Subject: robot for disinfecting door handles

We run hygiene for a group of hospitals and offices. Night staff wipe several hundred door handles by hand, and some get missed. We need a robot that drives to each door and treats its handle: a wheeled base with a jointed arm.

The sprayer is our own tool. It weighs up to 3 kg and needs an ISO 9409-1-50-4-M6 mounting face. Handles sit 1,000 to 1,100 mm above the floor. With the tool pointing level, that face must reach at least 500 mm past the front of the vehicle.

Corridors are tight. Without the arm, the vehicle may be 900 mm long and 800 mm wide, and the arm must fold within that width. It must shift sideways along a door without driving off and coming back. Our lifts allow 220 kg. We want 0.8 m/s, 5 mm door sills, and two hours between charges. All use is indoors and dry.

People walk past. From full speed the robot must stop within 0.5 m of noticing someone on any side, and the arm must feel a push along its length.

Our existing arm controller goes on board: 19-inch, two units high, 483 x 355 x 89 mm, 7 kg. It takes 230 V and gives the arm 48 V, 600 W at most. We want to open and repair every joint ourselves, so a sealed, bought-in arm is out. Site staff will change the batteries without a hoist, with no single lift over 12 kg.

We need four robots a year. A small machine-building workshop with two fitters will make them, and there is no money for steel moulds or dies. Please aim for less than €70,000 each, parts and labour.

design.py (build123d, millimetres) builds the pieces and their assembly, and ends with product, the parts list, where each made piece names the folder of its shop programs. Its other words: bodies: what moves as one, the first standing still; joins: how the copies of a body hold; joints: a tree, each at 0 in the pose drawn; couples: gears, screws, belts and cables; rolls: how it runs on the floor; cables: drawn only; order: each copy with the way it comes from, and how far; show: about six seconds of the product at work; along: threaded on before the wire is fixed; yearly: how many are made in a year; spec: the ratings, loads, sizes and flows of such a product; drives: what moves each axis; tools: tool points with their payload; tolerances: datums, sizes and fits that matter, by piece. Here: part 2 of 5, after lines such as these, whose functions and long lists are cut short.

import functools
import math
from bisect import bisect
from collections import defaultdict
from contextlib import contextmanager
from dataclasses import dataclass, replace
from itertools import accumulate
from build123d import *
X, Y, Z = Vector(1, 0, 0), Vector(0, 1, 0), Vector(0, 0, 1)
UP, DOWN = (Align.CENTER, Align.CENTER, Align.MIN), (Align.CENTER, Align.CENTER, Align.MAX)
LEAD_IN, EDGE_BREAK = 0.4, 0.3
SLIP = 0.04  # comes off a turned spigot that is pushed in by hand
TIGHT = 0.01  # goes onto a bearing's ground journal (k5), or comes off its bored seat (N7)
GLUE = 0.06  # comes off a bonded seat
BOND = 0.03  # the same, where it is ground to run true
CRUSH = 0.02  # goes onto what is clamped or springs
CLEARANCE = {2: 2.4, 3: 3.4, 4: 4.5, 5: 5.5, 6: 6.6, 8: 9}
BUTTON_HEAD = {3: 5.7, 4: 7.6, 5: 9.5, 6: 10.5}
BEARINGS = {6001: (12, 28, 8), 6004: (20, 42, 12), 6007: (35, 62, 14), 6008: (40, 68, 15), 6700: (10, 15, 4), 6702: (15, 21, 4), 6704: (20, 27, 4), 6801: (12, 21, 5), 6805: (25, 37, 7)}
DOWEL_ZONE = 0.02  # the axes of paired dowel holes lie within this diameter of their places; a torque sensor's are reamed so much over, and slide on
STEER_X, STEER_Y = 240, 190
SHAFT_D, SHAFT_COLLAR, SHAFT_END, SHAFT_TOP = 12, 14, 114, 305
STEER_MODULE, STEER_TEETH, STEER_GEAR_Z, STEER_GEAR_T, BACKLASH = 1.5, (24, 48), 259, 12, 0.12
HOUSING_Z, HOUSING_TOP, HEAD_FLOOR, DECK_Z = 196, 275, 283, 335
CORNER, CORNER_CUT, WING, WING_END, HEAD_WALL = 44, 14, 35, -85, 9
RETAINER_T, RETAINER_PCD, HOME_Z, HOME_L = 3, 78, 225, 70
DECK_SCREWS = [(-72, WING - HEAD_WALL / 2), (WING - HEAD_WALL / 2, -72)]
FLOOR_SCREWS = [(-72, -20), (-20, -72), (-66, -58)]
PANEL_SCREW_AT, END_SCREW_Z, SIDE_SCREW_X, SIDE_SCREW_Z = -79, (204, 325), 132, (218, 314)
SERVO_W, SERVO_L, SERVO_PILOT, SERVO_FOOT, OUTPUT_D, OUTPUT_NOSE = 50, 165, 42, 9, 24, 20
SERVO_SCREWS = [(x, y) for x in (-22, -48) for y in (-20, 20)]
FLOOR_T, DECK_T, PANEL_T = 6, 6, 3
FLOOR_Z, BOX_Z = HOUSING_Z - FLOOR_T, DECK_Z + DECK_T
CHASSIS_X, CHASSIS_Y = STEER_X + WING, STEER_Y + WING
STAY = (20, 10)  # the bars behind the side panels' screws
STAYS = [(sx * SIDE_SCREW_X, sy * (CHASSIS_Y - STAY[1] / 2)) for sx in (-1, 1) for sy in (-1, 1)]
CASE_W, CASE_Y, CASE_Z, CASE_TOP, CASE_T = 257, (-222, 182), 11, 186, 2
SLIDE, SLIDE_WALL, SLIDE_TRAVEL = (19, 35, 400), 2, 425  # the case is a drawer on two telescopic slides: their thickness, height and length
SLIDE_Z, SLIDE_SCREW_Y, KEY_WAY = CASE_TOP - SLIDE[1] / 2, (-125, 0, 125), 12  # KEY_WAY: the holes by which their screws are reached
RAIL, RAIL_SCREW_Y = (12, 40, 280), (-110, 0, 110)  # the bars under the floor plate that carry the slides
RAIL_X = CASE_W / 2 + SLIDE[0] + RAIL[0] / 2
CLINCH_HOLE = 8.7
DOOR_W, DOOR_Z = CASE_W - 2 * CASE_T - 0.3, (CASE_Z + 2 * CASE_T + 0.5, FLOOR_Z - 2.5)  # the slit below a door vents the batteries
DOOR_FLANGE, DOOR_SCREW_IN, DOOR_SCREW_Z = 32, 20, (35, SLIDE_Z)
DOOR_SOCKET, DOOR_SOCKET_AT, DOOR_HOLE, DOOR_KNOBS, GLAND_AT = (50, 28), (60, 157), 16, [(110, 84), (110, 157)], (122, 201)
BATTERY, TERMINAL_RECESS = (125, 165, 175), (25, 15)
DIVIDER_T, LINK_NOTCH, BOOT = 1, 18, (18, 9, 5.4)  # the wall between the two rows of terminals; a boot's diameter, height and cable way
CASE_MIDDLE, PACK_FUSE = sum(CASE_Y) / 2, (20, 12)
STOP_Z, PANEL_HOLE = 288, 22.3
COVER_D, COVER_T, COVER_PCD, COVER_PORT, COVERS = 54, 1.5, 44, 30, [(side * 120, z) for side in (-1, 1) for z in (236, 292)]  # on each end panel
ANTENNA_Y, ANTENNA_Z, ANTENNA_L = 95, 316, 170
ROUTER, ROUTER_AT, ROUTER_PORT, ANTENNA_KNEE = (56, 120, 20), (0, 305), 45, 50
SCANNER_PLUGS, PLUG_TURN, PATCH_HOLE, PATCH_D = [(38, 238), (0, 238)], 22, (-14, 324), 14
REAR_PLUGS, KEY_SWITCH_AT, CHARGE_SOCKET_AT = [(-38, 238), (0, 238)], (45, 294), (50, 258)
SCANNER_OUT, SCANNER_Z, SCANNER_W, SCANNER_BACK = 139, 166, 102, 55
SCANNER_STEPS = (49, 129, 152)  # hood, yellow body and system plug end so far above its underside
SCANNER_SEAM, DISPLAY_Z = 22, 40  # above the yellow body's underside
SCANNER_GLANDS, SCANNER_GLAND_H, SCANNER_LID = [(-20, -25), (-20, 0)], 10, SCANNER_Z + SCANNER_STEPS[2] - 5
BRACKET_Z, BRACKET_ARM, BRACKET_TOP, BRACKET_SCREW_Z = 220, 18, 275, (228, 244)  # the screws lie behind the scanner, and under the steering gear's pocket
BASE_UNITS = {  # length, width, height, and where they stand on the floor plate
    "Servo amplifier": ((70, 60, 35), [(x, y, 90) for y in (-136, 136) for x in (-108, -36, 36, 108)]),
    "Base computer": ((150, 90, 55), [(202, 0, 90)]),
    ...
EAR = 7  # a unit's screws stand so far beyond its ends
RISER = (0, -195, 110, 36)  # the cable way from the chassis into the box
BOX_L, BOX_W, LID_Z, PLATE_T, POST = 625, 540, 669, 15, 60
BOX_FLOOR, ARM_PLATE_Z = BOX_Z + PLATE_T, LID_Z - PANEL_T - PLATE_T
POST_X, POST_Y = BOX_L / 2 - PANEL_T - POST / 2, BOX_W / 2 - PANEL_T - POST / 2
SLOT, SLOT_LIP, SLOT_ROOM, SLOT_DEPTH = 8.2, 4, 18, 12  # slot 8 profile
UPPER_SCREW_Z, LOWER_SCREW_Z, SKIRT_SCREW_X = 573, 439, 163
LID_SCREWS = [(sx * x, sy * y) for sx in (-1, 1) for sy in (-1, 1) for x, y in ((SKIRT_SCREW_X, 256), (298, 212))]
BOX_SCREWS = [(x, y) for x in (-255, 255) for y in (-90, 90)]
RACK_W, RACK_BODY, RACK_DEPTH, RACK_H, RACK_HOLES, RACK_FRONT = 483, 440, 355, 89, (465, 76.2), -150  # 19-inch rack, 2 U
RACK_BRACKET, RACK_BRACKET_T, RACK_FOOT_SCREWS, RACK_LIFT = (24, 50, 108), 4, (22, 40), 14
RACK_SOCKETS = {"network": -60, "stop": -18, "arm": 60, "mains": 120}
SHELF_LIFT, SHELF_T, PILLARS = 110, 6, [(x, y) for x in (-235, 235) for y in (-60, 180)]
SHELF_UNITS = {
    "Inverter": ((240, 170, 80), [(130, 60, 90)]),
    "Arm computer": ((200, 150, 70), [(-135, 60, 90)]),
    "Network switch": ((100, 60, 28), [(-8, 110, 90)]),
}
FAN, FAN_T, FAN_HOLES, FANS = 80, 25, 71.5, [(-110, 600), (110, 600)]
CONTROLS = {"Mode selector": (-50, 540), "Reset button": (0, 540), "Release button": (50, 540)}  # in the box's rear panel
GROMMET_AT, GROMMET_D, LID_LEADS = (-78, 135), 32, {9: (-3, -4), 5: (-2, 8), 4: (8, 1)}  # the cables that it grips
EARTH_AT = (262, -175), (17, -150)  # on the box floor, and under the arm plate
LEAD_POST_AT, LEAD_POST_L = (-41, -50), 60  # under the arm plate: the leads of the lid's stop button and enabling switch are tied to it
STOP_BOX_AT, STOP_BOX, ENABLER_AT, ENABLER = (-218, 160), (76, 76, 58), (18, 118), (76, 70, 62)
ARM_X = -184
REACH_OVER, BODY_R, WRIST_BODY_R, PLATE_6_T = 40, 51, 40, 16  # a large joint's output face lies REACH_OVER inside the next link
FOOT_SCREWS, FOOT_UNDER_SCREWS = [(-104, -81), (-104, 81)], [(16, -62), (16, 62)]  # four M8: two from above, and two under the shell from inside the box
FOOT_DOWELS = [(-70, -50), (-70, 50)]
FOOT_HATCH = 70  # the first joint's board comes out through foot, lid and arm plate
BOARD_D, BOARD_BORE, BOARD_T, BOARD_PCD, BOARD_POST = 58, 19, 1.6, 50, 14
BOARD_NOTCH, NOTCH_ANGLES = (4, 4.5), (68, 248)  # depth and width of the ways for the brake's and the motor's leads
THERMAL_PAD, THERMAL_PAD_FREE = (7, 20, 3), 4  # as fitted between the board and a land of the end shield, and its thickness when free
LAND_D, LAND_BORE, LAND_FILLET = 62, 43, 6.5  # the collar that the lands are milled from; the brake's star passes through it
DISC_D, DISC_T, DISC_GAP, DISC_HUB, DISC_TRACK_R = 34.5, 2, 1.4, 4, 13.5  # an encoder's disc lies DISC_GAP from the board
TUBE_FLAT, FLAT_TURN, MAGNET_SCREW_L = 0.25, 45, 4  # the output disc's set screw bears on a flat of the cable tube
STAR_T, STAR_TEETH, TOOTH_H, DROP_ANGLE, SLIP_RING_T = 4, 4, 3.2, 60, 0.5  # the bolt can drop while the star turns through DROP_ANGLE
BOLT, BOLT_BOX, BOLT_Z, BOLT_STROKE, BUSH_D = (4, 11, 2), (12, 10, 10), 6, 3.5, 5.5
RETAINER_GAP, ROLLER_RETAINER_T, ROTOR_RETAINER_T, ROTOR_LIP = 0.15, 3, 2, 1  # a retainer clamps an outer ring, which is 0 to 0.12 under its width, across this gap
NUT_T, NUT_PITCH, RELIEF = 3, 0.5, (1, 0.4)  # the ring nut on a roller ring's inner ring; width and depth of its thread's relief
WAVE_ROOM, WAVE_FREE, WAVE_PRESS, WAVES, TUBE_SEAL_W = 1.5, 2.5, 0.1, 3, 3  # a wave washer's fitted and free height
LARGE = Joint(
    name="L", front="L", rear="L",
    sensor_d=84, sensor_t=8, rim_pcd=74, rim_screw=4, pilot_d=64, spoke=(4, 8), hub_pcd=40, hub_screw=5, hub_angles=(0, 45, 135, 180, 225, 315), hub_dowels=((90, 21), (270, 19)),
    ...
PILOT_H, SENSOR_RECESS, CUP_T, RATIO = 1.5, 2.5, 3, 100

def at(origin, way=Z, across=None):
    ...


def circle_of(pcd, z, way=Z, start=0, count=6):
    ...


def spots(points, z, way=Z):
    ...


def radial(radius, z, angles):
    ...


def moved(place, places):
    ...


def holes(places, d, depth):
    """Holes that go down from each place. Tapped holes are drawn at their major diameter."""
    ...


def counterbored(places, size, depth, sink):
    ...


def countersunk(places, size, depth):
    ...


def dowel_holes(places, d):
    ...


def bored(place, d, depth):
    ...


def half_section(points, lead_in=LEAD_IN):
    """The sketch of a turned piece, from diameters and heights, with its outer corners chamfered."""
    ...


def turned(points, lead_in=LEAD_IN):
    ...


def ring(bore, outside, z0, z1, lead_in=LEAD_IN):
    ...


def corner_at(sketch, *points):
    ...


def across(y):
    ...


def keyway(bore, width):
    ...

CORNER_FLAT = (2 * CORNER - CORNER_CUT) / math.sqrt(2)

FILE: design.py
def make_bearing_retainer():
    with BuildPart() as retainer:
        with BuildSketch():
            Circle(CORNER)
            Circle(BEARINGS[6008][1] / 2 - 5, mode=Mode.SUBTRACT)
        extrude(amount=RETAINER_T)
        holes(circle_of(RETAINER_PCD, RETAINER_T, Z, 45, 4), CLEARANCE[4], RETAINER_T)
    return retainer.part


HOME_SWITCH = at((-BEARINGS[6008][0] / 2 - 1, 0, HOME_Z), -X, Y)


def make_home_switch():
    with BuildPart() as switch:
        Cylinder(4, HOME_L, align=UP)
    return switch.part


def make_servo():
    """A right-angle servo gearmotor that lies toward -x; its output points down from z = 0."""
    with BuildPart() as servo:
        with BuildSketch():
            Circle(SERVO_W / 2)
            Rectangle(60, SERVO_W, align=(Align.MAX, Align.CENTER))
        extrude(amount=SERVO_W)
        with BuildSketch(Plane.YZ.offset(-60)):
            with Locations((0, SERVO_W / 2)):
                RectangleRounded(SERVO_W - 2, SERVO_W - 2, 8)
        extrude(amount=85 - SERVO_L)
        with Locations(at((25 - SERVO_L, 0, SERVO_W / 2), -X)):
            Cylinder(21, 25, align=UP)  # encoder and brake
        Cylinder(SERVO_PILOT / 2 - SLIP / 2, 3, align=DOWN)
        holes([Pos(0, 0, 25)], OUTPUT_D + 0.1, 25)
        holes([Pos(0, 0, 0)], OUTPUT_NOSE + 0.1, 3)
        counterbored(spots(SERVO_SCREWS, SERVO_W), 4, SERVO_W, SERVO_W - SERVO_FOOT)
    return servo.part


def make_steering_output():
    with BuildPart() as output:
        revolve(half_section([(0, STEER_GEAR_Z - HEAD_FLOOR), (SHAFT_D, STEER_GEAR_Z - HEAD_FLOOR), (SHAFT_D, -4), (OUTPUT_NOSE, -4), (OUTPUT_NOSE, 0), (OUTPUT_D, 0), (OUTPUT_D, 25), (0, 25)]), Axis.Z)
        with Locations((SHAFT_D / 2, 0, -6)):
            Box(3, 4, 16, align=DOWN)  # DIN 6885 key
    return output.part


def make_drive_output():
    """The gearhead's hollow shaft, with its keyway."""
    depth = SHAFT_TOP - HEAD_FLOOR + 4
    with BuildPart() as output:
        revolve(half_section([(0, -3), (OUTPUT_NOSE, -3), (OUTPUT_NOSE, 0), (OUTPUT_D, 0), (OUTPUT_D, 25), (0, 25)]), Axis.Z)
        bored(at((0, 0, -3), -Z), SHAFT_D + SLIP, depth)
        extrude(Pos(0, 0, -3) * keyway(SHAFT_D, 4), depth, mode=Mode.SUBTRACT)
    return output.part


# Chassis

CORNERS = {name: Pos(sx * STEER_X, sy * STEER_Y) * Rot(0, 0, turn) for name, sx, sy, turn in (("rear right", 1, 1, 0), ("front right", -1, 1, 90), ("front left", -1, -1, 180), ("rear left", 1, -1, 270))}

SIDE_PANELS = [at((0, side * CHASSIS_Y, 0), Y * side, -X * side) for side in (-1, 1)]
FRONT_PANEL, REAR_PANEL = (at((side * CHASSIS_X, 0, 0), X * side, Y * side) for side in (-1, 1))
FRONT_SOCKETS = [Pos(-y, z, PANEL_T) for y, z in SCANNER_PLUGS]
REAR_SOCKETS = [Pos(y, z, PANEL_T) for y, z in REAR_PLUGS]
PATCH_PLUGS = [at((ROUTER_AT[0] + x, ROUTER_AT[1] + ROUTER[2] / 2 - 5, PANEL_T + ROUTER_PORT), Y, X) for x in (-20, 0, 20)]
SCANNERS = [CORNERS[name] * Rot(0, 0, 45) for name in ("front left", "rear right")]
BATTERIES = [Pos(side * (BATTERY[0] + DIVIDER_T) / 2, CASE_MIDDLE + end * BATTERY[1] / 2, CASE_Z + CASE_T) * Rot(0, 0, turn) for end in (-1, 1) for side, turn in ((-1, 0), (1, 180))]
TERMINALS = [Pos((BATTERY[0] - TERMINAL_RECESS[0]) / 2, pole * (BATTERY[1] - TERMINAL_RECESS[0]) / 2, BATTERY[2] - TERMINAL_RECESS[1]) for pole in (-1, 1)]
MINUS, PLUS = ([battery * terminal for battery in BATTERIES] for terminal in TERMINALS)
BATTERY_LINKS, FUSED = [(MINUS[2], PLUS[0]), (MINUS[0], PLUS[1]), (MINUS[1], PLUS[3])], PLUS[1:3]  # one fuse in the middle of the pack, one on its plus
DOORS = [at((0, y, 0), Y * side, -X * side) for side, y in zip((-1, 1), CASE_Y)]
RAILS = [at((side * RAIL_X, 0, FLOOR_Z - RAIL[1] / 2), -Y, X) for side in (-1, 1)]
RAIL_SCREWS = [(side * RAIL_X, y) for side in (-1, 1) for y in RAIL_SCREW_Y]
SLIDES = [at((side * CASE_W / 2, 0, SLIDE_Z), X * side, Y) for side in (-1, 1)]
DOOR_SOCKET_SCREWS = spots([(-18, 0), (18, 0)], 0, -Z)
GLAND = at((*GLAND_AT, FLOOR_Z), -Z, X)


def at_corners(places):
    return [corner * p for corner in CORNERS.values() for p in places]


def unit_places(units, name, z):
    return [Pos(x, y, z) * Rot(0, 0, turn) for x, y, turn in units[name][1]]


def unit_screws(units, name, z):
    reach = units[name][0][0] / 2 + EAR
    return [place * Pos(x, 0) for place in unit_places(units, name, z) for x in (-reach, reach)]


def chassis_plan(z, grow, notch):
    with BuildSketch(Plane.XY.offset(z)) as plan:
        RectangleRounded(2 * (CHASSIS_X + grow), 2 * (CHASSIS_Y + grow), WING + grow)
        if notch:
            with GridLocations(2 * STEER_X, 2 * STEER_Y, 2, 2):
                RectangleRounded(notch, notch, 20, mode=Mode.SUBTRACT)
    return plan.sketch


def make_floor_plate():
    with BuildPart() as plate:
        extrude(chassis_plan(FLOOR_Z, -0.5, 2 * CORNER + 14), FLOOR_T)
        holes([GLAND], 16, FLOOR_T)  # M16 x 1.5
        holes(spots(STAYS, HOUSING_Z), CLEARANCE[4], FLOOR_T)
        countersunk(at_corners(spots(FLOOR_SCREWS, FLOOR_Z, -Z)), 6, FLOOR_T)
        countersunk(spots(RAIL_SCREWS, HOUSING_Z), 6, FLOOR_T)
        holes([p for name in BASE_UNITS for p in unit_screws(BASE_UNITS, name, HOUSING_Z)], 4, FLOOR_T)
    return plate.part


def riser(z):
    with BuildSketch(Plane.XY.offset(z)) as way:
        with Locations(RISER[:2]):
            SlotOverall(*RISER[2:])
    return way.sketch


def make_deck():
    with BuildPart() as deck:
        extrude(chassis_plan(DECK_Z, PANEL_T, 0), DECK_T)
        extrude(riser(DECK_Z), DECK_T, mode=Mode.SUBTRACT)
        countersunk(at_corners(spots(DECK_SCREWS, BOX_Z)) + spots(STAYS, BOX_Z), 4, DECK_T)
        holes(spots(BOX_SCREWS, BOX_Z), 6, DECK_T)
    return deck.part


def make_panel_stay():
    with BuildPart() as stay:
        Box(*STAY, DECK_Z - HOUSING_Z, align=UP)
        holes([at((0, 0, 0), -Z), Pos(0, 0, DECK_Z - HOUSING_Z)], 4, 14)
        holes([at((0, STAY[1] / 2, z - HOUSING_Z), Y) for z in SIDE_SCREW_Z], 4, STAY[1])
    return stay.part


SIDE_PANEL_SCREWS, END_PANEL_SCREWS = (spots([(side * x, z) for side in (-1, 1) for z in levels], PANEL_T) for x, levels in ((SIDE_SCREW_X, SIDE_SCREW_Z), (STEER_Y + PANEL_SCREW_AT, END_SCREW_Z)))
COVER_PLACES = [Pos(x, z, PANEL_T) * Rot(0, 0, 180 * (x > 0)) for x, z in COVERS]


def cover_screws(z):
    return circle_of(COVER_PCD, z, count=3)


def chassis_panel(half, openings):
    """Drawn flat, seen from outside: y is the height above the floor."""
    with BuildPart() as panel:
        with BuildSketch():
            with Locations((0, FLOOR_Z)):
                RectangleRounded(2 * (half - CORNER - 5), DECK_Z - 0.5 - FLOOR_Z, 2, align=(Align.CENTER, Align.MIN))
            for x, z, d in openings:
                with Locations((x, z)):
                    Circle(d / 2, mode=Mode.SUBTRACT)
        extrude(amount=PANEL_T)
    return panel.part


def make_side_panel():
    with BuildPart() as panel:
        add(chassis_panel(STEER_X, [(0, STOP_Z, PANEL_HOLE)]))
        countersunk(SIDE_PANEL_SCREWS, 4, PANEL_T)
    return panel.part


def end_panel(openings):
    with BuildPart() as panel:
        add(chassis_panel(STEER_Y, [*openings, *((x, z, COVER_PORT) for x, z in COVERS)]))
        holes(END_PANEL_SCREWS, CLEARANCE[5], PANEL_T)
        holes([place * screw for place in COVER_PLACES for screw in cover_screws(0)], 3, PANEL_T)
    return panel.part


def make_round_cover():
    with BuildPart() as cover:
        Cylinder(COVER_D / 2, COVER_T, align=UP)
        holes(cover_screws(COVER_T), CLEARANCE[3], COVER_T)
    return cover.part


ROUTER_SCREWS = [(ROUTER_AT[0] + side * 45, ROUTER_AT[1]) for side in (-1, 1)]


def make_front_panel():
    return end_panel([*((-y, z, 12.3) for y, z in SCANNER_PLUGS), *((x, ANTENNA_Z, 8.3) for x in (-ANTENNA_Y, ANTENNA_Y)), *((x, z, CLEARANCE[4]) for x, z in ROUTER_SCREWS), (*ROUTER_AT, 14), (*PATCH_HOLE, PATCH_D)])


def make_rear_panel():
    return end_panel([*((y, z, 12.3) for y, z in REAR_PLUGS), (*KEY_SWITCH_AT, PANEL_HOLE), (*CHARGE_SOCKET_AT, PANEL_HOLE)])


def door_screws(width, levels=DOOR_SCREW_Z):
    return [at((side * width / 2, z, -DOOR_SCREW_IN), X * side, Y) for side in (-1, 1) for z in levels]


def make_battery_rail():
    """Flat bar along z; y is up."""
    with BuildPart() as rail:
        Box(*RAIL)
        holes([at((0, RAIL[1] / 2, z), Y) for z in RAIL_SCREW_Y], 6, 14)
        holes([at((RAIL[0] / 2, SLIDE_Z - FLOOR_Z + RAIL[1] / 2, z), X) for z in SLIDE_SCREW_Y], 5, RAIL[0])
    return rail.part


def slide_screws(z):
    """Those into the rail, and those into the case, which are the doors' upper screws."""
    return spots([(y, 0) for y in SLIDE_SCREW_Y], z, -Z), spots([(CASE_Y[0] + DOOR_SCREW_IN, 0), (CASE_Y[1] - DOOR_SCREW_IN, 0)], z)


def slide_channel(high, web, lips):
    """A slide's member along x, with its web and the ends of its lips at these z."""
    with BuildPart() as member:
        with BuildSketch(Plane.YZ.offset(CASE_Y[1])) as section:
            with Locations((0, (web + lips) / 2)):
                Rectangle(high, abs(web - lips))
            fillet(section.vertices().filter_by(lambda v: abs(v.Y - web) < 0.01), SLIDE_WALL)
            with Locations((0, (web + lips) / 2 + math.copysign(SLIDE_WALL, lips - web))):
                Rectangle(high - 2 * SLIDE_WALL, abs(web - lips), mode=Mode.SUBTRACT)
        extrude(amount=-SLIDE[2])
    return member.part


def make_slide_track():
    with BuildPart() as track:
        add(slide_channel(SLIDE[1], SLIDE[0], SLIDE_WALL))
        holes(slide_screws(SLIDE[0] - SLIDE_WALL)[0], CLEARANCE[5], SLIDE_WALL)
        holes(slide_screws(SLIDE[0])[1], KEY_WAY, SLIDE_WALL)
    return track.part


def make_slide_runner():
    with BuildPart() as runner:
        add(slide_channel(SLIDE[1] - 2 * SLIDE_WALL - 0.2, 0, SLIDE[0] - 2 * SLIDE_WALL))
        with Locations((CASE_Y[1] - SLIDE[2], 0, SLIDE_WALL)):
            Box(12, 16, 10, align=UP)  # the lever that frees its lock, and by which it is drawn
        holes(slide_screws(0)[0], KEY_WAY, SLIDE_WALL)
        holes(slide_screws(SLIDE_WALL)[1], CLEARANCE[6], SLIDE_WALL)
    return runner.part


def make_battery_tray():
    """With its plug out, it is drawn toward -y by the slides' levers, or pushed by its knobs. It stays on the slides, which lock when all four batteries stand clear of chassis and box."""
    half, inner = CASE_W / 2, CASE_W / 2 - CASE_T
    with BuildPart() as tray:
        with BuildSketch(across(CASE_Y[1])) as section:
            Polygon((0, CASE_Z), (half, CASE_Z), (half, CASE_TOP), (inner, CASE_TOP), (inner, CASE_Z + CASE_T), (0, CASE_Z + CASE_T), align=None)
            fillet(corner_at(section, (half, CASE_Z)), 2 * CASE_T)
            fillet(corner_at(section, (inner, CASE_Z + CASE_T)), CASE_T)
            mirror(about=Plane.YZ)
        extrude(amount=CASE_Y[1] - CASE_Y[0])
        rims = tray.edges().group_by(Axis.Z)[-1].filter_by(Axis.Y)
        ends = tray.edges().group_by(Axis.Y)
        chamfer([*rims, *(edge for edge in ends[0] + ends[-1] if edge.center().Z < CASE_TOP)], EDGE_BREAK)
        holes([door * screw for door in DOORS for screw in door_screws(CASE_W)], CLEARANCE[6], CASE_T)
    return tray.part


def make_battery_divider():
    """Drawn flat: y is up, and the link between the two rows passes over its step."""
    length, high = 2 * BATTERY[1], BATTERY[2]
    with BuildPart() as divider:
        with BuildSketch():
            Rectangle(length, high, align=(Align.CENTER, Align.MIN))
            with Locations((-length / 2, high)):
                RectangleRounded(2 * LINK_NOTCH, 2 * TERMINAL_RECESS[1] + 1, 2, mode=Mode.SUBTRACT)
        extrude(amount=DIVIDER_T)
    return divider.part


def make_terminal_boot():
    """It stays on its lead, which leaves toward +x, and is pushed over the screw's head."""
    d, high, way = BOOT
    with BuildPart() as boot:
        Cylinder(d / 2, high, align=UP)
        fillet(boot.edges().sort_by(Axis.Z)[-1], 2)
        Cylinder((BUTTON_HEAD[5] - CRUSH) / 2, way, align=UP, mode=Mode.SUBTRACT)
        Box(d, way, way, align=(Align.MIN, Align.CENTER, Align.MIN), mode=Mode.SUBTRACT)
    return boot.part


def make_battery_door():
    """Seen from outside: y is the height above the floor."""
    half = DOOR_W / 2
    with BuildPart() as door:
        with BuildSketch(across(DOOR_Z[1])) as section:
            Polygon((0, 0), (0, -CASE_T), (half - CASE_T, -CASE_T), (half - CASE_T, -DOOR_FLANGE), (half, -DOOR_FLANGE), (half, 0), align=None)
            fillet(corner_at(section, (half, 0)), 2 * CASE_T)
            fillet(corner_at(section, (half - CASE_T, -CASE_T)), CASE_T)
            mirror(about=Plane.YZ)
        extrude(amount=DOOR_Z[1] - DOOR_Z[0])
        holes(door_screws(DOOR_W), CLINCH_HOLE, CASE_T)
    return door.part


def make_socket_door():
    with BuildPart() as door:
        add(make_battery_door())
        holes(spots(DOOR_KNOBS, 0), CLINCH_HOLE, CASE_T)
        holes([Pos(*DOOR_SOCKET_AT)], DOOR_HOLE, CASE_T)
        holes(moved(Pos(*DOOR_SOCKET_AT, -CASE_T), DOOR_SOCKET_SCREWS), CLEARANCE[4], CASE_T)
    return door.part


def make_foam(size):
    with BuildPart() as pad:
        Box(*size, align=UP)
    return pad.part


def make_door_knob():
    return turned([(0, -6), (6, -6), (6, 0), (14, 0), (14, 8), (24, 10), (24, 18), (0, 18)])


def make_battery_socket():
    length, side = DOOR_SOCKET
    with BuildPart() as socket:
        with BuildSketch(Plane.YZ):
            RectangleRounded(side, side, 3, align=(Align.CENTER, Align.MIN))
        extrude(amount=length / 2, both=True)
        with Locations((-length / 2, 0, 4)):
            Box(6, side + 4, side - 2, align=(Align.MIN, Align.CENTER, Align.MIN))  # locking lever
        holes(DOOR_SOCKET_SCREWS, 4, 9)
    return socket.part


def make_battery_plug():
    length, side = DOOR_SOCKET
    with BuildPart() as plug:
        with BuildSketch(Plane(at((-length / 2, 0, side / 2), -X, Y))):
            RectangleRounded(side - 1, side - 1, 3)
        extrude(amount=38, taper=2)
        with Locations(at((-length / 2 - 38, 0, side / 2), -X)):
            add(turned([(0, 0), (24, 0), (24, 16), (16, 21), (0, 21)]))
    return plug.part


def make_cable_gland():
    return turned([(9, -8), (16, -8), (16, 0), (21, 0), (21, 19), (15, 25), (9, 25)])


def make_pack_fuse():
    return turned([(0, -8), (5, -8), (5, 0), (PACK_FUSE[0], 0), PACK_FUSE, (0, PACK_FUSE[1])])


def make_battery():
    with BuildPart() as battery:
        with BuildSketch():
            RectangleRounded(*BATTERY[:2], 5)
        extrude(amount=BATTERY[2])
        fillet(battery.edges().group_by(Axis.Z)[0], 2)
        with Locations(*TERMINALS):
            Box(TERMINAL_RECESS[0], *TERMINAL_RECESS, align=UP, mode=Mode.SUBTRACT)
        holes(TERMINALS, 5, 10)
    return battery.part


def make_unit(length, width, height):
    """A bought electrical unit: a case on a foot plate with two ears, and a row of plugs on its top."""
    with BuildPart() as unit:
        with BuildSketch():
            RectangleRounded(length + 4 * EAR - 2, width, 3)
        extrude(amount=2)
        with BuildSketch():
            RectangleRounded(length, width, 3)
        extrude(amount=height - 6)
        with Locations((0, 0, height - 6)):
            Box(length - 10, 14, 6, align=UP)
        holes(spots([(-length / 2 - EAR, 0), (length / 2 + EAR, 0)], 2), CLEARANCE[4], 2)
    return unit.part


def make_stop_collar():
    return turned([(0, -36), (20, -36), (20, -12), (22, -12), (22, 0), (36, 0), (36, 5), (26, 12), (0, 12)])


def make_stop_mushroom():
    return turned([(0, 12), (20, 12), (22, 20), (34, 22), (34, 30), (26, 34), (0, 35)])


def make_key_switch():
    with BuildPart() as switch:
        revolve(half_section([(0, -36), (20, -36), (20, -12), (22, -12), (22, 0), (30, 0), (30, 10), (20, 12), (20, 20), (0, 20)]), Axis.Z)
        with Locations(at((0, -1, 30), Y)):
            Cylinder(11, 2, align=UP)
    return switch.part


def make_push_button():
    return turned([(0, -36), (20, -36), (20, -12), (22, -12), (22, 0), (30, 0), (30, 10), (24, 10), (24, 8), (0, 8)])


def make_charge_socket():
    return turned([(0, -24), (20, -24), (20, -12), (22, -12), (22, 0), (30, 0), (30, 3), (24, 3), (24, 9), (0, 9)])


def make_socket(d, thread):
    """A round M8 or M12 socket."""
    return turned([(0, -thread), (d, -thread), (d, 0), (d + 4, 0), (d + 4, 3), (d, 3), (d, 9), (d - 3, 9), (d - 3, 5), (0, 5)])


def make_scanner_plug():
    with BuildPart() as plug:
        revolve(half_section([(12, 4), (15, 4), (15, 16), (13, 16), (13, 34), (0, 34), (0, 9), (12, 9)]), Axis.Z)
        with Locations(at((0, 0, 27), X)):
            Cylinder(5.5, 18, align=UP)
    return plug.part


def make_antenna(lean):
    """z = 0 lies on the panel."""
    with BuildPart() as antenna:
        revolve(half_section([(0, -10), (8, -10), (8, 0), (12, 0), (12, ANTENNA_KNEE), (0, ANTENNA_KNEE)]), Axis.Z)
        with Locations(at((0, 0, ANTENNA_KNEE), lean)):
            Sphere(8)
            add(turned([(0, 0), (12, 0), (13, 50), (7, 120), (4, ANTENNA_L), (0, ANTENNA_L)]))
    return antenna.part


def make_router():
    """z = 0 lies on the panel."""
    depth, width, height = ROUTER
    with BuildPart() as router:
        with BuildSketch():
            RectangleRounded(width, height, 2)
        extrude(amount=depth)
        with Locations((0, height / 2, ROUTER_PORT)):
            with GridLocations(20, 0, 5, 1):
                Box(14, 10, 12, mode=Mode.SUBTRACT)  # RJ45 sockets
        holes(spots([(x - ROUTER_AT[0], 0) for x, _ in ROUTER_SCREWS], 0, -Z), 4, 8)
    return router.part


def make_patch_plug():
    with BuildPart() as plug:
        Box(13.8, 11.8, 16, align=UP)
    return plug.part


def scanner_plan(z, inset=0):
    """The scanner looks along +x."""
    with BuildSketch(Plane.XY.offset(z)) as plan:
        with Locations((inset - SCANNER_BACK, 0)):
            Rectangle(SCANNER_BACK + SCANNER_W / 2 - 2 * inset, SCANNER_W - 2 * inset, align=(Align.MIN, Align.CENTER))
        fillet(plan.vertices().group_by(Axis.X)[-1], 44 - inset)
        fillet(plan.vertices().group_by(Axis.X)[0], 3 - inset)
    return plan.sketch


def scanner_screws(y):
    return [at((-22, side * y, BRACKET_Z + BRACKET_ARM / 2), Y * side, X) for side in (-1, 1)]


def make_scanner():
    low, high = (SCANNER_Z + z for z in SCANNER_STEPS[:2])
    with BuildPart() as scanner:
        extrude(scanner_plan(low), high - low)
        extrude(scanner_plan(low + SCANNER_SEAM), 0.6, mode=Mode.SUBTRACT)
        extrude(scanner_plan(low + SCANNER_SEAM, 0.5), 0.6)  # the seam of its housing
        with Locations((SCANNER_W / 2, 0, low + DISPLAY_Z)):
            Box(3, 30, 26, mode=Mode.SUBTRACT)  # display
        with Locations((SCANNER_W / 2, 0, low)):
            Box(6, 10, 20, align=UP, mode=Mode.SUBTRACT)
        holes(scanner_screws(SCANNER_W / 2), 5, 9)
    return scanner.part


def make_scanner_display():
    face = at((SCANNER_W / 2 + 0.5, 0, SCANNER_Z + SCANNER_STEPS[0] + DISPLAY_Z), X, Y)
    with BuildPart() as display:
        with Locations(face):
            Box(30, 26, 2, align=DOWN)
        with BuildSketch(Plane(face)):  # five lamps round the digit's window
            with Locations((-10, 5), (10, 5), (-10, -7), (0, -7), (10, -7)):
                Circle(3)
            with Locations((0, 5)):
                Rectangle(7, 11)
        extrude(amount=-0.6, mode=Mode.SUBTRACT)
    return display.part


def make_scanner_hood():
    low = SCANNER_Z + SCANNER_STEPS[0]
    with BuildPart() as hood:
        revolve(half_section([(0, SCANNER_Z), (84, SCANNER_Z), (94, SCANNER_Z + 5), (94, SCANNER_Z + 18), (90, SCANNER_Z + 19), (72, low - 4), (98, low - 4), (98, low), (0, low)]), Axis.Z)
        with Locations((SCANNER_W / 2 - 1.5, 0, low)):
            Box(3, 10, 20, align=UP)
    return hood.part


def make_scanner_top():
    low, high = (SCANNER_Z + z for z in SCANNER_STEPS[1:])
    with BuildPart() as top:
        extrude(scanner_plan(low), SCANNER_LID - low)
        chamfer(top.edges().group_by(Axis.Z)[-1], 2)
        with Locations(*((-38, side * 44, high - 7) for side in (-1, 1))):
            Box(30, 10, 7, align=UP)
        holes(spots([(22, -32), (22, 32)], SCANNER_LID), 7, 4)  # its screws lie sunk
    return top.part

def make_scanner_gland():
    with BuildPart() as gland:
        with BuildSketch():
            RegularPolygon(8.5, 6, major_radius=False)
        extrude(amount=5)
        add(turned([(0, 5), (16, 5), (16, 7), (12, SCANNER_GLAND_H), (0, SCANNER_GLAND_H)], 0))
    return gland.part


def bracket_screws():
    return [at((SCANNER_OUT - SCANNER_BACK, 0, z), X, Y) for z in BRACKET_SCREW_Z]


def make_scanner_bracket():
    """Along the module's diagonal; its notch takes the housing's corner."""
    face, half = SCANNER_OUT - SCANNER_BACK, SCANNER_W / 2 + 9
    flat = CORNER_CUT / math.sqrt(2) + 4
    with BuildPart() as bracket:
        with BuildSketch(Plane.XY.offset(BRACKET_Z)) as plan:
            Polygon((CORNER_FLAT, -flat), (CORNER_FLAT - 14, -flat - 14), (CORNER_FLAT - 14, -32), (face - 12, -half), (face, -half), (face, half), (face - 12, half), (CORNER_FLAT - 14, 32), (CORNER_FLAT - 14, flat + 14), (CORNER_FLAT, flat), align=None)
            fillet(corner_at(plan, (CORNER_FLAT, -flat), (CORNER_FLAT, flat)), 8.5)
        extrude(amount=BRACKET_TOP - BRACKET_Z)
        with BuildSketch(Plane.XY.offset(BRACKET_Z)) as arms:
            with Locations((face, 0)):
                Rectangle(48, 2 * half, align=(Align.MIN, Align.CENTER))
                Rectangle(48, SCANNER_W, align=(Align.MIN, Align.CENTER), mode=Mode.SUBTRACT)
        extrude(amount=BRACKET_ARM)
        with Locations(*((face + 1, side * (SCANNER_W / 2 - 8), BRACKET_Z) for side in (-1, 1))):
            Cylinder(9, BRACKET_TOP - BRACKET_Z, align=UP, mode=Mode.SUBTRACT)  # corner reliefs
        counterbored(bracket_screws(), 6, face - CORNER_FLAT, 15)
        holes(moved(Pos(SCANNER_OUT, 0), scanner_screws(half)), CLEARANCE[5], 9)
    return bracket.part


# Equipment box

POSTS = [(x, y) for x in (-POST_X, POST_X) for y in (-POST_Y, POST_Y)]
ARM_PLACE = Pos(ARM_X, 0, LID_Z) * Rot(0, 0, 180)
BOX_SIDES = [at((0, side * (BOX_W / 2 - PANEL_T), 0), Y * side, -X * side) for side in (-1, 1)]
BOX_FRONT, BOX_REAR = (at((side * (BOX_L / 2 - PANEL_T), 0, 0), X * side, Y * side) for side in (-1, 1))
EARTH_SCREWS = [Pos(*EARTH_AT[0], BOX_FLOOR), at((*EARTH_AT[1], ARM_PLATE_Z), -Z, X)]
LEAD_POST = at((*LEAD_POST_AT, ARM_PLATE_Z), -Z, X)
RACK = Pos(0, RACK_FRONT, BOX_FLOOR + RACK_LIFT)
RACK_FOOT = [(side * RACK_HOLES[0] / 2, RACK_FRONT + y) for side in (-1, 1) for y in RACK_FOOT_SCREWS]


def box_plate(z, windows):
    with BuildSketch(Plane.XY.offset(z)) as plan:
        RectangleRounded(BOX_L - 2 * PANEL_T, BOX_W - 2 * PANEL_T, 3)
        for x, y, length, width in windows:
            with Locations((x, y)):
                RectangleRounded(length, width, 20, mode=Mode.SUBTRACT)
    return plan.sketch


def skirt_screws(out=0):
    return [at((x, side * (BOX_W / 2 - PANEL_T + out), BOX_Z + PLATE_T / 2), Y * side, X) for side in (-1, 1) for x in (-SKIRT_SCREW_X, SKIRT_SCREW_X)]


def make_box_floor():
    with BuildPart() as floor:
        extrude(box_plate(BOX_Z, [(x, y, 180, 140) for x in (-110, 110) for y in (-55, 115)] + [(0, 231, 260, 41)]), PLATE_T)
        extrude(riser(BOX_Z), PLATE_T, mode=Mode.SUBTRACT)
        countersunk(spots(POSTS, BOX_Z, -Z), 8, PLATE_T)
        counterbored(spots(BOX_SCREWS, BOX_FLOOR), 6, PLATE_T, 9)
        holes(spots(PILLARS + RACK_FOOT, BOX_FLOOR), 6, PLATE_T)
        holes(skirt_screws(), 5, 13)
        holes([EARTH_SCREWS[0]], 5, PLATE_T)
        holes(at_corners(spots(DECK_SCREWS, BOX_FLOOR)), 10, PLATE_T)  # the way to the wheel modules' screws
    return floor.part


def stop_box_screws(z):
    return [Pos(*STOP_BOX_AT, z) * Pos(x, -x) for x in (-24, 24)]


def enabler_screws(z):
    return [Pos(*ENABLER_AT, z) * Pos(x, 0) for x in (-24, 24)]


def make_arm_plate():
    top = ARM_PLATE_Z + PLATE_T
    with BuildPart() as plate:
        extrude(box_plate(ARM_PLATE_Z, [(150, 0, 230, 380), (-190, 160, 140, 120), (-130, -160, 260, 120), (-25, 160, 150, 120)]), PLATE_T)
        countersunk(spots(POSTS, top), 8, PLATE_T)
        holes(moved(ARM_PLACE, spots(FOOT_SCREWS, -PANEL_T)), 8, PLATE_T)
        countersunk(moved(ARM_PLACE, spots(FOOT_UNDER_SCREWS, -PANEL_T - PLATE_T, -Z)), 8, PLATE_T)
        holes(moved(ARM_PLACE, spots(FOOT_DOWELS, -PANEL_T)), 6, PLATE_T)
        holes([Pos(ARM_X, 0, top)], FOOT_HATCH, PLATE_T)
        holes([EARTH_SCREWS[1]], 5, PLATE_T)
        holes([LEAD_POST], 4, PLATE_T)
        holes(spots(LID_SCREWS, top), 4, PLATE_T)
    return plate.part


def make_box_post():
    with BuildPart() as post:
        with BuildSketch():
            RectangleRounded(POST, POST, 3)
            Circle(3.4, mode=Mode.SUBTRACT)
            with GridLocations(41, 41, 2, 2):
                RectangleRounded(13, 13, 2, mode=Mode.SUBTRACT)
            with PolarLocations(POST / 2 - SLOT_LIP / 2, 4):
                Rectangle(SLOT_LIP + 1, SLOT, mode=Mode.SUBTRACT)
            with PolarLocations(POST / 2 - (SLOT_LIP + SLOT_DEPTH) / 2, 4):
                RectangleRounded(SLOT_DEPTH - SLOT_LIP, SLOT_ROOM, 1, mode=Mode.SUBTRACT)
            with PolarLocations(11.5, 4):
                RectangleRounded(7, 12, 2, mode=Mode.SUBTRACT)
        extrude(amount=ARM_PLATE_Z - BOX_FLOOR)
        holes([at((0, 0, 0), -Z), Pos(0, 0, ARM_PLATE_Z - BOX_FLOOR)], 8, 24)
    return post.part


def make_slot_nut():
    """z = 0 bears under the slot's lips."""
    with BuildPart() as nut:
        Box(SLOT_ROOM - 3, 20, 5, align=DOWN)
        Box(SLOT - 0.2, 20, 2, align=UP)
        holes([Pos(0, 0, 2)], 5, 7)
    return nut.part


def box_panel(width, screws):
    """Drawn flat, seen from outside: y is the height above the floor."""
    with BuildPart() as panel:
        with BuildSketch():
            with Locations((0, BOX_Z)):
                Rectangle(width, LID_Z - PANEL_T - BOX_Z, align=(Align.CENTER, Align.MIN))
        extrude(amount=PANEL_T)
        holes(spots(screws, PANEL_T), CLEARANCE[5], PANEL_T)
    return panel.part


BOX_SIDE_SCREWS = [(x, UPPER_SCREW_Z) for x in (-POST_X, POST_X)]
BOX_END_SCREWS = [(x, z) for x in (-POST_Y, POST_Y) for z in (LOWER_SCREW_Z, UPPER_SCREW_Z)]
FAN_SCREWS = [(x + dx * FAN_HOLES / 2, z + dz * FAN_HOLES / 2) for x, z in FANS for dx in (-1, 1) for dz in (-1, 1)]


def make_box_side():
    return box_panel(BOX_L, BOX_SIDE_SCREWS + [(x, BOX_Z + PLATE_T / 2) for x in (-SKIRT_SCREW_X, SKIRT_SCREW_X)])


def make_box_front():
    return box_panel(BOX_W - 2 * PANEL_T, BOX_END_SCREWS)


def make_box_rear():
    with BuildPart() as panel:
        add(make_box_front())
        with BuildSketch():
            with Locations(*FANS):  # vents
                for k in range(-3, 4):
                    with Locations((0, 10 * k)):
                        SlotOverall(round(2 * math.sqrt(36**2 - (10 * k) ** 2)), 6)
        extrude(amount=PANEL_T, mode=Mode.SUBTRACT)
        holes(spots(FAN_SCREWS, PANEL_T), CLEARANCE[4], PANEL_T)
        holes(spots(CONTROLS.values(), PANEL_T), PANEL_HOLE, PANEL_T)
    return panel.part


def make_box_lid():
    with BuildPart() as lid:
        with BuildSketch(Plane.XY.offset(LID_Z)):
            Rectangle(BOX_L, BOX_W)
        extrude(amount=-PANEL_T)
        holes(spots(LID_SCREWS, LID_Z) + stop_box_screws(LID_Z) + enabler_screws(LID_Z), CLEARANCE[4], PANEL_T)
        holes(moved(ARM_PLACE, spots(FOOT_SCREWS + FOOT_UNDER_SCREWS, 0)), CLEARANCE[8], PANEL_T)
        holes(moved(ARM_PLACE, spots(FOOT_DOWELS, 0)), CLEARANCE[8], PANEL_T)
        holes([Pos(*GROMMET_AT, LID_Z)], GROMMET_D, PANEL_T)
        holes([ARM_PLACE], FOOT_HATCH, PANEL_T)
    return lid.part


def make_grommet(d, ways):
    flange = d * 5 / 4
    with BuildPart() as grommet:
        revolve(half_section([(0, -PANEL_T), (d, -PANEL_T), (d, 0), (flange, 0), (flange - 2, 2), (0, 2)], 0), Axis.Z)
        for bore, spot in ways.items():
            holes(spots([spot], 2), bore, PANEL_T + 2)
    return grommet.part


def make_fan():
    with BuildPart() as fan:
        with BuildSketch():
            RectangleRounded(FAN, FAN, 4)
            Circle(FAN / 2 - 2, mode=Mode.SUBTRACT)
            Circle(16)
            with PolarLocations(27, 7):
                Rectangle(26, 7, rotation=20)
        extrude(amount=-FAN_T)
        holes([Pos(x * FAN_HOLES / 2, y * FAN_HOLES / 2) for x in (-1, 1) for y in (-1, 1)], 4, FAN_T)
    return fan.part


def rack_screws(y):
    """The outer holes of two units, IEC 60297: 6.35 from the top and from the underside."""
    return [at((side * RACK_HOLES[0] / 2, y, RACK_H / 2 + k * RACK_HOLES[1] / 2), -Y, X) for side in (-1, 1) for k in (-1, 1)]


def make_arm_controller():
    """Its front plate lies before y = 0."""
    with BuildPart() as controller:
        Box(RACK_BODY, RACK_DEPTH - 3, RACK_H, align=(Align.CENTER, Align.MIN, Align.MIN))
        Box(RACK_W, 3, RACK_H, align=(Align.CENTER, Align.MAX, Align.MIN))
        with Locations(*(at((x, -3, RACK_H / 2), -Y) for x in RACK_SOCKETS.values())):
            Cylinder(12, 10, align=UP)
        with Locations(*((side * (RACK_BODY / 2 - 10), y) for side in (-1, 1) for y in (30, RACK_DEPTH - 35))):
            Cylinder(8, RACK_LIFT, align=DOWN)  # feet
        holes(rack_screws(-3), CLEARANCE[6], 3)
    return controller.part


def make_rack_bracket():
    width, foot, high = RACK_BRACKET
    with BuildPart() as bracket:
        with BuildSketch(Plane.YZ) as section:
            Polygon((0, 0), (foot, 0), (foot, RACK_BRACKET_T), (RACK_BRACKET_T, RACK_BRACKET_T), (RACK_BRACKET_T, high), (0, high), align=None)
            fillet(corner_at(section, (0, 0)), 2 * RACK_BRACKET_T)
            fillet(corner_at(section, (RACK_BRACKET_T, RACK_BRACKET_T)), RACK_BRACKET_T)
        extrude(amount=width / 2, both=True)
        holes(spots([(0, y) for y in RACK_FOOT_SCREWS], RACK_BRACKET_T), CLEARANCE[6], RACK_BRACKET_T)
        holes(moved(Pos(RACK_HOLES[0] / 2, 0, RACK_LIFT), rack_screws(0)[:2]), CLINCH_HOLE, RACK_BRACKET_T)
    return bracket.part


SHELF_TOP = BOX_FLOOR + SHELF_LIFT + SHELF_T


def make_shelf():
    with BuildPart() as shelf:
        with BuildSketch(Plane.XY.offset(SHELF_TOP)):
            with Locations((0, 60)):
                RectangleRounded(494, 284, 6)
        extrude(amount=-SHELF_T)
        holes(spots(PILLARS, SHELF_TOP), CLEARANCE[6], SHELF_T)
        holes([p for name in SHELF_UNITS for p in unit_screws(SHELF_UNITS, name, SHELF_TOP)], 4, SHELF_T)
    return shelf.part


def switch_case(length, width, low, high, taper):
    with BuildPart() as case:
        with BuildSketch(Plane.XY.offset(low)):
            RectangleRounded(length, width, 9)
        extrude(amount=high - low, taper=taper)
    return case.part


def stop_arches():
    """The arches by which a switch case's black base rises into its cover."""
    with BuildPart() as arches:
        with Locations(at((0, 0, 14), X), at((0, 0, 14), Y)):
            Cylinder(24, 100)
        Box(100, 100, 22, align=UP)
    return arches.part


def make_stop_box_base():
    with BuildPart() as base:
        add(switch_case(*STOP_BOX[:2], 0, STOP_BOX[2], 2))
        add(stop_arches(), mode=Mode.INTERSECT)
        with Locations(at((-STOP_BOX[0] / 2 + 2, 0, 20), -X)):
            Cylinder(11, 16, align=UP)  # cable gland
            Cylinder(7, 34, align=UP)
        holes([Pos(x, -x) * Rot(180, 0, 0) for x in (-24, 24)], 4, 10)
    return base.part


def make_stop_box_cover():
    with BuildPart() as cover:
        add(switch_case(*STOP_BOX[:2], 0, STOP_BOX[2], 2))
        fillet(cover.edges().group_by(Axis.Z)[-1], 5)
        add(stop_arches(), mode=Mode.SUBTRACT)
    return cover.part


def make_stop_box_button():
    return turned([(0, 0), (30, 0), (30, 12), (36, 14), (35, 40), (38, 42), (38, 48), (0, 49)])


def make_enabler():
    with BuildPart() as case:
        add(switch_case(*ENABLER[:2], 0, ENABLER[2], 3))
        fillet(case.edges().group_by(Axis.Z)[-1], 6)
        holes([Pos(x, 0) * Rot(180, 0, 0) for x in (-24, 24)], 4, 10)
    return case.part


def make_enabler_button():
    return turned([(0, 0), (28, 0), (28, 20), (36, 24), (36, 40), (0, 42)])


# Joint module


def rim_screws(j, z):
    return circle_of(j.rim_pcd, z)


def rim_dowel(j, z):
    return circle_of(j.rim_pcd, z, Z, 30, 1)


def hub_screws(j, z):
    return [place for angle in j.hub_angles for place in circle_of(j.hub_pcd, z, -Z, angle, 1)]


def hub_dowels(j, z):
    return [place for angle, r in j.hub_dowels for place in circle_of(2 * r, z, -Z, angle, 1)]


def cup_screws(j, z):
    return circle_of(j.cup_pcd, z, Z, 180 / j.cup_screws[0], j.cup_screws[0])


def retainer_screws(j, z):
    return circle_of((j.roller[1] + j.housing_d) / 2, z, -Z, 180 / j.retainer_screws, j.retainer_screws)


def flange_screws(j, z):
    return circle_of(j.flange_pcd, z, -Z, 30)


def flange_dowel(j, z):
    return circle_of(j.flange_pcd, z, -Z, 0, 1)


def spline_screws(j, z):
    return circle_of(j.spline_pcd, z, count=j.spline_screws)


def board_posts(z):
    return circle_of(BOARD_PCD, z, Z, 45, 4)


FLANGE_PADS = radial(BODY_R, LARGE.seat - LARGE.flange_t / 2, (54, 126, 234, 306))  # for the shells' screws


def spoke_windows(j):
    length, width = j.spoke
    radius = (j.pilot_d - length - 1) / 2
    start = math.degrees(math.asin((length + width) / 2 / radius))
    with BuildSketch() as windows:
        with PolarLocations(0, 6):
            SlotArc(Edge.make_circle(radius, start_angle=start, end_angle=60 - start), length)
    return windows.sketch


def make_torque_sensor(j):
    """A rim and a hub, joined by six spokes. Its hub lies flat on the output hub, with metal under every screw's head, so that tightening bends nothing."""
    with BuildPart() as sensor:
        revolve(half_section([(j.spigot_d, SENSOR_RECESS), (j.pilot_d, SENSOR_RECESS), (j.pilot_d, 0), (j.sensor_d, 0), (j.sensor_d, j.sensor_t), (j.spigot_d, j.sensor_t)]), Axis.Z)
        extrude(spoke_windows(j), j.sensor_t, mode=Mode.SUBTRACT)
        counterbored(rim_screws(j, j.sensor_t), j.rim_screw, j.sensor_t, j.rim_screw)
        holes(hub_screws(j, SENSOR_RECESS), CLEARANCE[j.hub_screw], j.sensor_t)
        holes(hub_dowels(j, SENSOR_RECESS), j.rim_screw + DOWEL_ZONE, j.sensor_t)
        holes(rim_dowel(j, j.sensor_t), j.rim_screw, j.sensor_t)
    return sensor.part


def make_gauge_ring(j):
    """Shear gauges on all six spokes form one bridge: opposite spokes cancel tilt and side load, and only torque is left."""
    return ring(j.opening, j.pilot_d - 2, SENSOR_RECESS - 0.6, SENSOR_RECESS, 0)


def make_output_hub(j):
    """From the front: the sensor's spigot and seat, the bearing nut's thread and relief, the roller ring's seat and shoulder, the cup's boss and pilot."""
    bore, seat, shoulder, back, pilot = j.tube_d + TIGHT + BOND, j.roller[0] + TIGHT, j.roller[0] + 4, j.roller_end + 2.5, j.cup_bore - SLIP
    spigot, thread, relief, (start, end) = j.spigot_d - SLIP, j.roller[0], j.roller[0] - 2 * RELIEF[1], nut_relief(j)
    with BuildPart() as hub:
        revolve(half_section([(bore, j.tube_z), (spigot, j.tube_z), (spigot, j.hub_z), (thread, j.hub_z), (thread, start), (relief, start), (relief, end), (seat, end), (seat, j.roller_end), (shoulder, j.roller_end),
                              (shoulder, back), (j.boss_d, back), (j.boss_d, j.cup_z), (pilot, j.cup_z), (pilot, j.cup_z + 2), (bore, j.cup_z + 2)]), Axis.Z)
        holes(hub_screws(j, j.hub_z), j.hub_screw, SENSOR_RECESS + j.screws[1] + 2.5 - j.hub_z)
        holes(cup_screws(j, j.cup_z), j.cup_screws[1], j.cup_screws[2] - CUP_T + 3)
        dowel_holes(hub_dowels(j, j.hub_z), j.rim_screw)
    return hub.part


def nut_relief(j):
    return j.roller_z - RELIEF[0] / 2, j.roller_z + RELIEF[0] / 2


def make_bearing_nut(j):
    """It clamps the roller bearing's inner ring, which only its nose touches. A face spanner takes it by four holes."""
    thread, outside, nose, front = j.roller[0], j.roller[1] - 5, sum(j.roller[:2]) / 2 - 0.5, j.roller_z - NUT_T
    with BuildPart() as nut:
        revolve(half_section([(thread, front), (outside, front), (outside, j.roller_z - 0.4), (nose, j.roller_z - 0.4), (nose, j.roller_z), (thread, j.roller_z)], 0.1), Axis.Z)
        holes(circle_of(thread + j.nut_pin + 1.6, front, -Z, 45, 4), j.nut_pin, NUT_T)
    return nut.part


def make_roller_inner(j):
    return ring(j.roller[0], sum(j.roller[:2]) / 2 - 0.05, j.roller_z, j.roller_end, 0.3)


def make_roller_outer(j):
    return ring(sum(j.roller[:2]) / 2 + 0.05, j.roller[1], j.roller_z, j.roller_end, 0.3)


def make_roller_retainer(j):
    """Its screws draw the roller bearing's outer ring onto the housing's shoulder."""
    with BuildPart() as retainer:
        add(ring(j.roller[1] - 4, j.sensor_d, j.roller_z - ROLLER_RETAINER_T, j.roller_z, 0))
        countersunk(retainer_screws(j, j.roller_z - ROLLER_RETAINER_T), 3, ROLLER_RETAINER_T)
    return retainer.part


def make_gear_housing(j):
    lip, seat, front = j.roller[1] - 4, j.roller[1] - TIGHT, j.roller_z + RETAINER_GAP
    step = j.roller_end + (2 if j.cup_room > lip else 3.5)
    with BuildPart() as housing:
        revolve(half_section([(seat, front), (j.housing_d, front), (j.housing_d, j.flange_z), (j.flange_d, j.flange_z), (j.flange_d, j.seat), (j.gear_d, j.seat), (j.gear_d, j.spline_z), (j.cup_room, j.spline_z),
                              (j.cup_room, step), (lip, step), (lip, j.roller_end), (seat, j.roller_end)]), Axis.Z)
        holes(flange_screws(j, j.flange_z), CLEARANCE[j.rim_screw], j.flange_t)
        holes(flange_dowel(j, j.flange_z), j.rim_screw, j.flange_t)
        holes(spline_screws(j, j.spline_z), 3, 12.5)
        holes(retainer_screws(j, front), 3, 9)
        if j is LARGE:
            holes(FLANGE_PADS, 3, BODY_R - j.gear_d / 2 + 0.2)
    return housing.part


def make_circular_spline(j):
    with BuildPart() as spline:
        add(ring(j.cup_d + 0.2, j.gear_d, j.spline_z, j.gear_end, 0.3))
        holes(circle_of(j.spline_pcd, j.gear_end, count=12), CLEARANCE[3], j.spline_t)
    return spline.part


def make_flexspline(j):
    rim = j.gear_end - 0.5
    with BuildPart() as cup:
        revolve(half_section([(j.cup_bore, j.cup_z), (j.cup_d, j.cup_z), (j.cup_d, rim), (j.cup_d - 1.6, rim), (j.cup_d - 1.6, j.cup_z + 0.8), (j.boss_d, j.cup_z + 0.8), (j.boss_d, j.cup_z + CUP_T), (j.cup_bore, j.cup_z + CUP_T)], 0), Axis.Z)
        holes(cup_screws(j, j.cup_z + CUP_T), CLEARANCE[j.cup_screws[1]], CUP_T)
    return cup.part


def make_wave_generator(j):
    """Its nose holds the front bearing's inner ring against the shaft's shoulder."""
    front, rear, cam = j.spline_z + 0.5, j.gear_end - 0.5, j.cup_d - 1.7
    return turned([(j.end_seat, front), (cam, front), (cam, rear), (j.rotor_seat, rear), (j.rotor_seat, j.seat), (j.end_seat, j.seat)], 0.3)


def rotor_retainer_screws(j, z):
    return circle_of(BEARINGS[j.bearing][1] + 7, z, -Z, 45, 4)


def make_rotor_retainer(j):
    """Its screws draw the front bearing's outer ring onto the motor housing's lip: the gear's thrust is taken both ways, warm or cold."""
    seat = BEARINGS[j.bearing][1]
    with BuildPart() as retainer:
        add(ring(seat - 3, seat + 14, j.gear_end, j.seat, 0))
        countersunk(rotor_retainer_screws(j, j.gear_end), 2, ROTOR_RETAINER_T)
    return retainer.part


def make_motor_housing(j):
    _, seat, width = BEARINGS[j.bearing]
    outside, room, recess, floor, lip = j.gear_d - SLIP, j.stator[1] - 5, seat + 15, j.seat + RETAINER_GAP, j.seat + width
    with BuildPart() as housing:
        revolve(half_section([(recess, j.gear_end), (outside, j.gear_end), (outside, j.motor_end), (j.stator[1] + GLUE, j.motor_end), (j.stator[1] + GLUE, j.stack_z), (room, j.stack_z), (room, lip + ROTOR_LIP),
                              (seat - 3, lip + ROTOR_LIP), (seat - 3, lip), (seat - TIGHT, lip), (seat - TIGHT, floor), (recess, floor)]), Axis.Z)
        holes(spline_screws(j, j.motor_end), CLEARANCE[3], j.motor_end - j.gear_end)
        holes(rotor_retainer_screws(j, floor), 2, width + ROTOR_LIP)
    return housing.part


def make_stator(j):
    bore, outside, stack = j.stator
    z0, z1, heads = j.stack_z, j.stack_z + stack, outside - 6
    return turned([(bore, z0 - 2.5), (heads, z0 - 2.5), (heads, z0), (outside, z0), (outside, z1), (heads, z1), (heads, z1 + 2.5), (bore, z1 + 2.5)], 0.3)


def make_rotor(j):
    return ring(j.rotor_seat + GLUE, j.stator[0] - 1, j.stack_z, j.stack_z + j.stator[2], 0.3)


def make_rotor_shaft(j):
    """Its bore takes a seal at the gear's end, and the cable tube's bearing at the other."""
    seat, width = BEARINGS[j.bearing][0] + TIGHT, BEARINGS[j.bearing][2]
    _, guide, guide_w = BEARINGS[j.tube_bearing]
    front, bonded, bore = j.spline_z + 0.5, j.end_seat - BOND, guide - 2
    return turned([(j.seal_d, front), (bonded, front), (bonded, j.seat + 0.2), (seat, j.seat + 0.2), (seat, j.seat + width), (j.rotor_seat, j.seat + width), (j.rotor_seat, j.rear_z), (seat, j.rear_z),
                   (seat, j.star_z), (bonded, j.star_z), (bonded, j.shaft_end), (guide - TIGHT, j.shaft_end), (guide - TIGHT, j.shaft_end - guide_w), (bore, j.shaft_end - guide_w),
                   (bore, front + TUBE_SEAL_W), (j.seal_d, front + TUBE_SEAL_W)], 0.3)


def make_tube_seal(j):
    """Its lip runs on the cable tube and keeps the grease in the gear."""
    front, middle = j.spline_z + 0.5, (j.tube_d + j.seal_d) / 2
    return turned([(j.tube_d, front + TUBE_SEAL_W / 2), (middle, front + TUBE_SEAL_W / 2), (middle, front), (j.seal_d, front), (j.seal_d, front + TUBE_SEAL_W), (j.tube_d, front + TUBE_SEAL_W)], 0)


def make_wave_washer(j):
    """It presses the rear bearing's outer ring, which slides in the end shield, and so preloads both bearings. It is squeezed by 1, four times the bearings' width tolerance."""
    _, seat, width = BEARINGS[j.bearing]
    low, rise, steps = j.rear_z + width - WAVE_PRESS / 2, WAVE_ROOM + WAVE_PRESS - j.wave_t, 8 * WAVES
    wave = lambda d: [Vector(d / 2, 0, low + rise * math.sin(math.pi * WAVES * k / steps) ** 2).rotate(Axis.Z, 360 * k / steps) for k in range(steps)]
    with BuildPart() as washer:
        extrude(Face.make_surface_from_curves(*(Edge.make_spline(wave(d), periodic=True) for d in (seat - 4, seat - 0.4))), j.wave_t, dir=Z)
    return washer.part


def bolt_screws(j, z):
    return spots([(x, j.star_r + 1.5 + BOLT_BOX[0] / 2 - 1) for x in (-7, 7)], z)


def lead_hole(j):
    return Rot(0, 0, NOTCH_ANGLES[1]) * Pos(j.lead_r, 0, j.back)


def thermal_pads(j):
    return [Rot(0, 0, angle) * Pos((LAND_BORE + THERMAL_PAD[0]) / 2, 0, j.land_z) for angle in j.lands]


def land_gaps(j):
    """Room between the lands for the posts, the solenoid and the motor's leads."""
    with BuildSketch() as gaps:
        Circle(LAND_D)
        with Locations(*(Rot(0, 0, angle) for angle in j.lands)):
            Rectangle(LAND_D, THERMAL_PAD[1], align=(Align.MIN, Align.CENTER), mode=Mode.SUBTRACT)
        Circle(BEARINGS[j.bearing][1] / 2 + 2, mode=Mode.SUBTRACT)
        fillet(gaps.vertices().filter_by(lambda v: math.hypot(v.X, v.Y) < LAND_BORE / 2), LAND_FILLET)
    return Pos(0, 0, j.back) * gaps.sketch


def make_end_shield(j):
    """The large one's lands take the board's heat, through soft pads that insulate, into the motor housing and the link."""
    _, seat, width = BEARINGS[j.bearing]
    shoulder, outside, pilot, through = j.rear_z + width + WAVE_ROOM, j.gear_d - SLIP, j.stator[1], j.back - j.rear_z
    boss = [(LAND_D, j.back), (LAND_D, j.land_z), (LAND_BORE, j.land_z), (LAND_BORE, shoulder + 2)] if j.lands else [(seat + 4, j.back), (seat + 4, shoulder + 2)]
    with BuildPart() as shield:
        revolve(half_section([(seat + SLIP / 2, j.rear_z), (pilot, j.rear_z), (pilot, j.motor_end), (outside, j.motor_end), (outside, j.back), *boss, (seat - 4, shoulder + 2),
                              (seat - 4, shoulder), (seat + SLIP / 2, shoulder)]), Axis.Z)
        if j.lands:
            extrude(land_gaps(j), BOARD_POST, dir=Z, mode=Mode.SUBTRACT)
        holes(spline_screws(j, j.back), CLEARANCE[3], through)
        holes(board_posts(j.back), 3, through)
        holes(bolt_screws(j, j.back), 2, through)
        holes([lead_hole(j)], BUSH_D, through)
    return shield.part


def make_lead_bush():
    return turned([(BUSH_D - 1.4, -6), (BUSH_D, -6), (BUSH_D, 0), (BUSH_D + 0.8, 0), (BUSH_D + 0.8, 1), (BUSH_D - 1.4, 1)], 0)


def make_brake_star(j):
    """Narrow teeth, so that the bolt drops in at full speed. Each flank lies flat on the bolt's side, and torque cannot push it out."""
    root, far = j.star_r - TOOTH_H, 2 * j.star_r
    flank = [Vector(BOLT[0] / 2, y).rotate(Axis.Z, -DROP_ANGLE / 2) for y in (0, far)]
    with BuildSketch() as gap:
        Polygon(*flank, *(Vector(-p.X, p.Y) for p in flank[::-1]), align=None)
        Circle(root, mode=Mode.SUBTRACT)
        fillet(gap.vertices().filter_by(lambda v: math.hypot(v.X, v.Y) < j.star_r), 0.6)
    with BuildPart() as star:
        with BuildSketch(Plane.XY.offset(j.star_z)):
            Circle(j.star_r)
            with PolarLocations(0, STAR_TEETH):
                add(gap.sketch, mode=Mode.SUBTRACT)
            Circle(j.end_seat / 2 + SLIP_RING_T, mode=Mode.SUBTRACT)
        extrude(amount=STAR_T)
    return star.part


def make_tolerance_ring(j):
    """It lets the star slip, under the gear's peak torque, when the bolt drops at speed or the arm is pushed aside."""
    return ring(j.end_seat - BOND - CRUSH, j.end_seat + 2 * SLIP_RING_T + CRUSH, j.star_z, j.star_z + STAR_T, 0)


def make_brake_solenoid():
    length, width, high = BOLT_BOX
    with BuildPart() as solenoid:
        Box(width, length, high, align=(Align.CENTER, Align.MIN, Align.MIN))
        with Locations((0, length / 2 - 1)):
            Box(18, 5, 1.5, align=UP)
        with Locations((0, 0, BOLT_Z)):
            Box(BOLT[0] + 0.1, BOLT[1] - 0.5, BOLT[2] + 0.1, align=(Align.CENTER, Align.MIN, Align.CENTER), mode=Mode.SUBTRACT)
        holes(spots([(x, length / 2 - 1) for x in (-7, 7)], 1.5), CLEARANCE[2], 1.5)
    return solenoid.part


def make_brake_bolt():
    """Without current, the solenoid's spring pushes it toward -y, between two teeth of the star."""
    with BuildPart() as bolt:
        with Locations((0, -0.5, BOLT_Z)):
            Box(*BOLT, align=(Align.CENTER, Align.MIN, Align.CENTER))
    return bolt.part


def make_motor_magnet(j):
    """Two tracks of 32 and 31 pole pairs face the board: together they give the angle within a whole turn."""
    low, face, hub = j.star_z + STAR_T, j.shaft_end + DISC_T, j.end_seat + 3
    return turned([(j.end_seat, low), (hub, low), (hub, j.shaft_end), (DISC_D, j.shaft_end), (DISC_D, face), (BEARINGS[j.tube_bearing][1] - 2, face), (BEARINGS[j.tube_bearing][1] - 2, j.shaft_end), (j.end_seat, j.shaft_end)], 0.2)


def magnet_screw(j):
    return at((j.tube_d / 2 - TUBE_FLAT + MAGNET_SCREW_L, 0, j.tube_end - DISC_HUB / 2), X, Y)
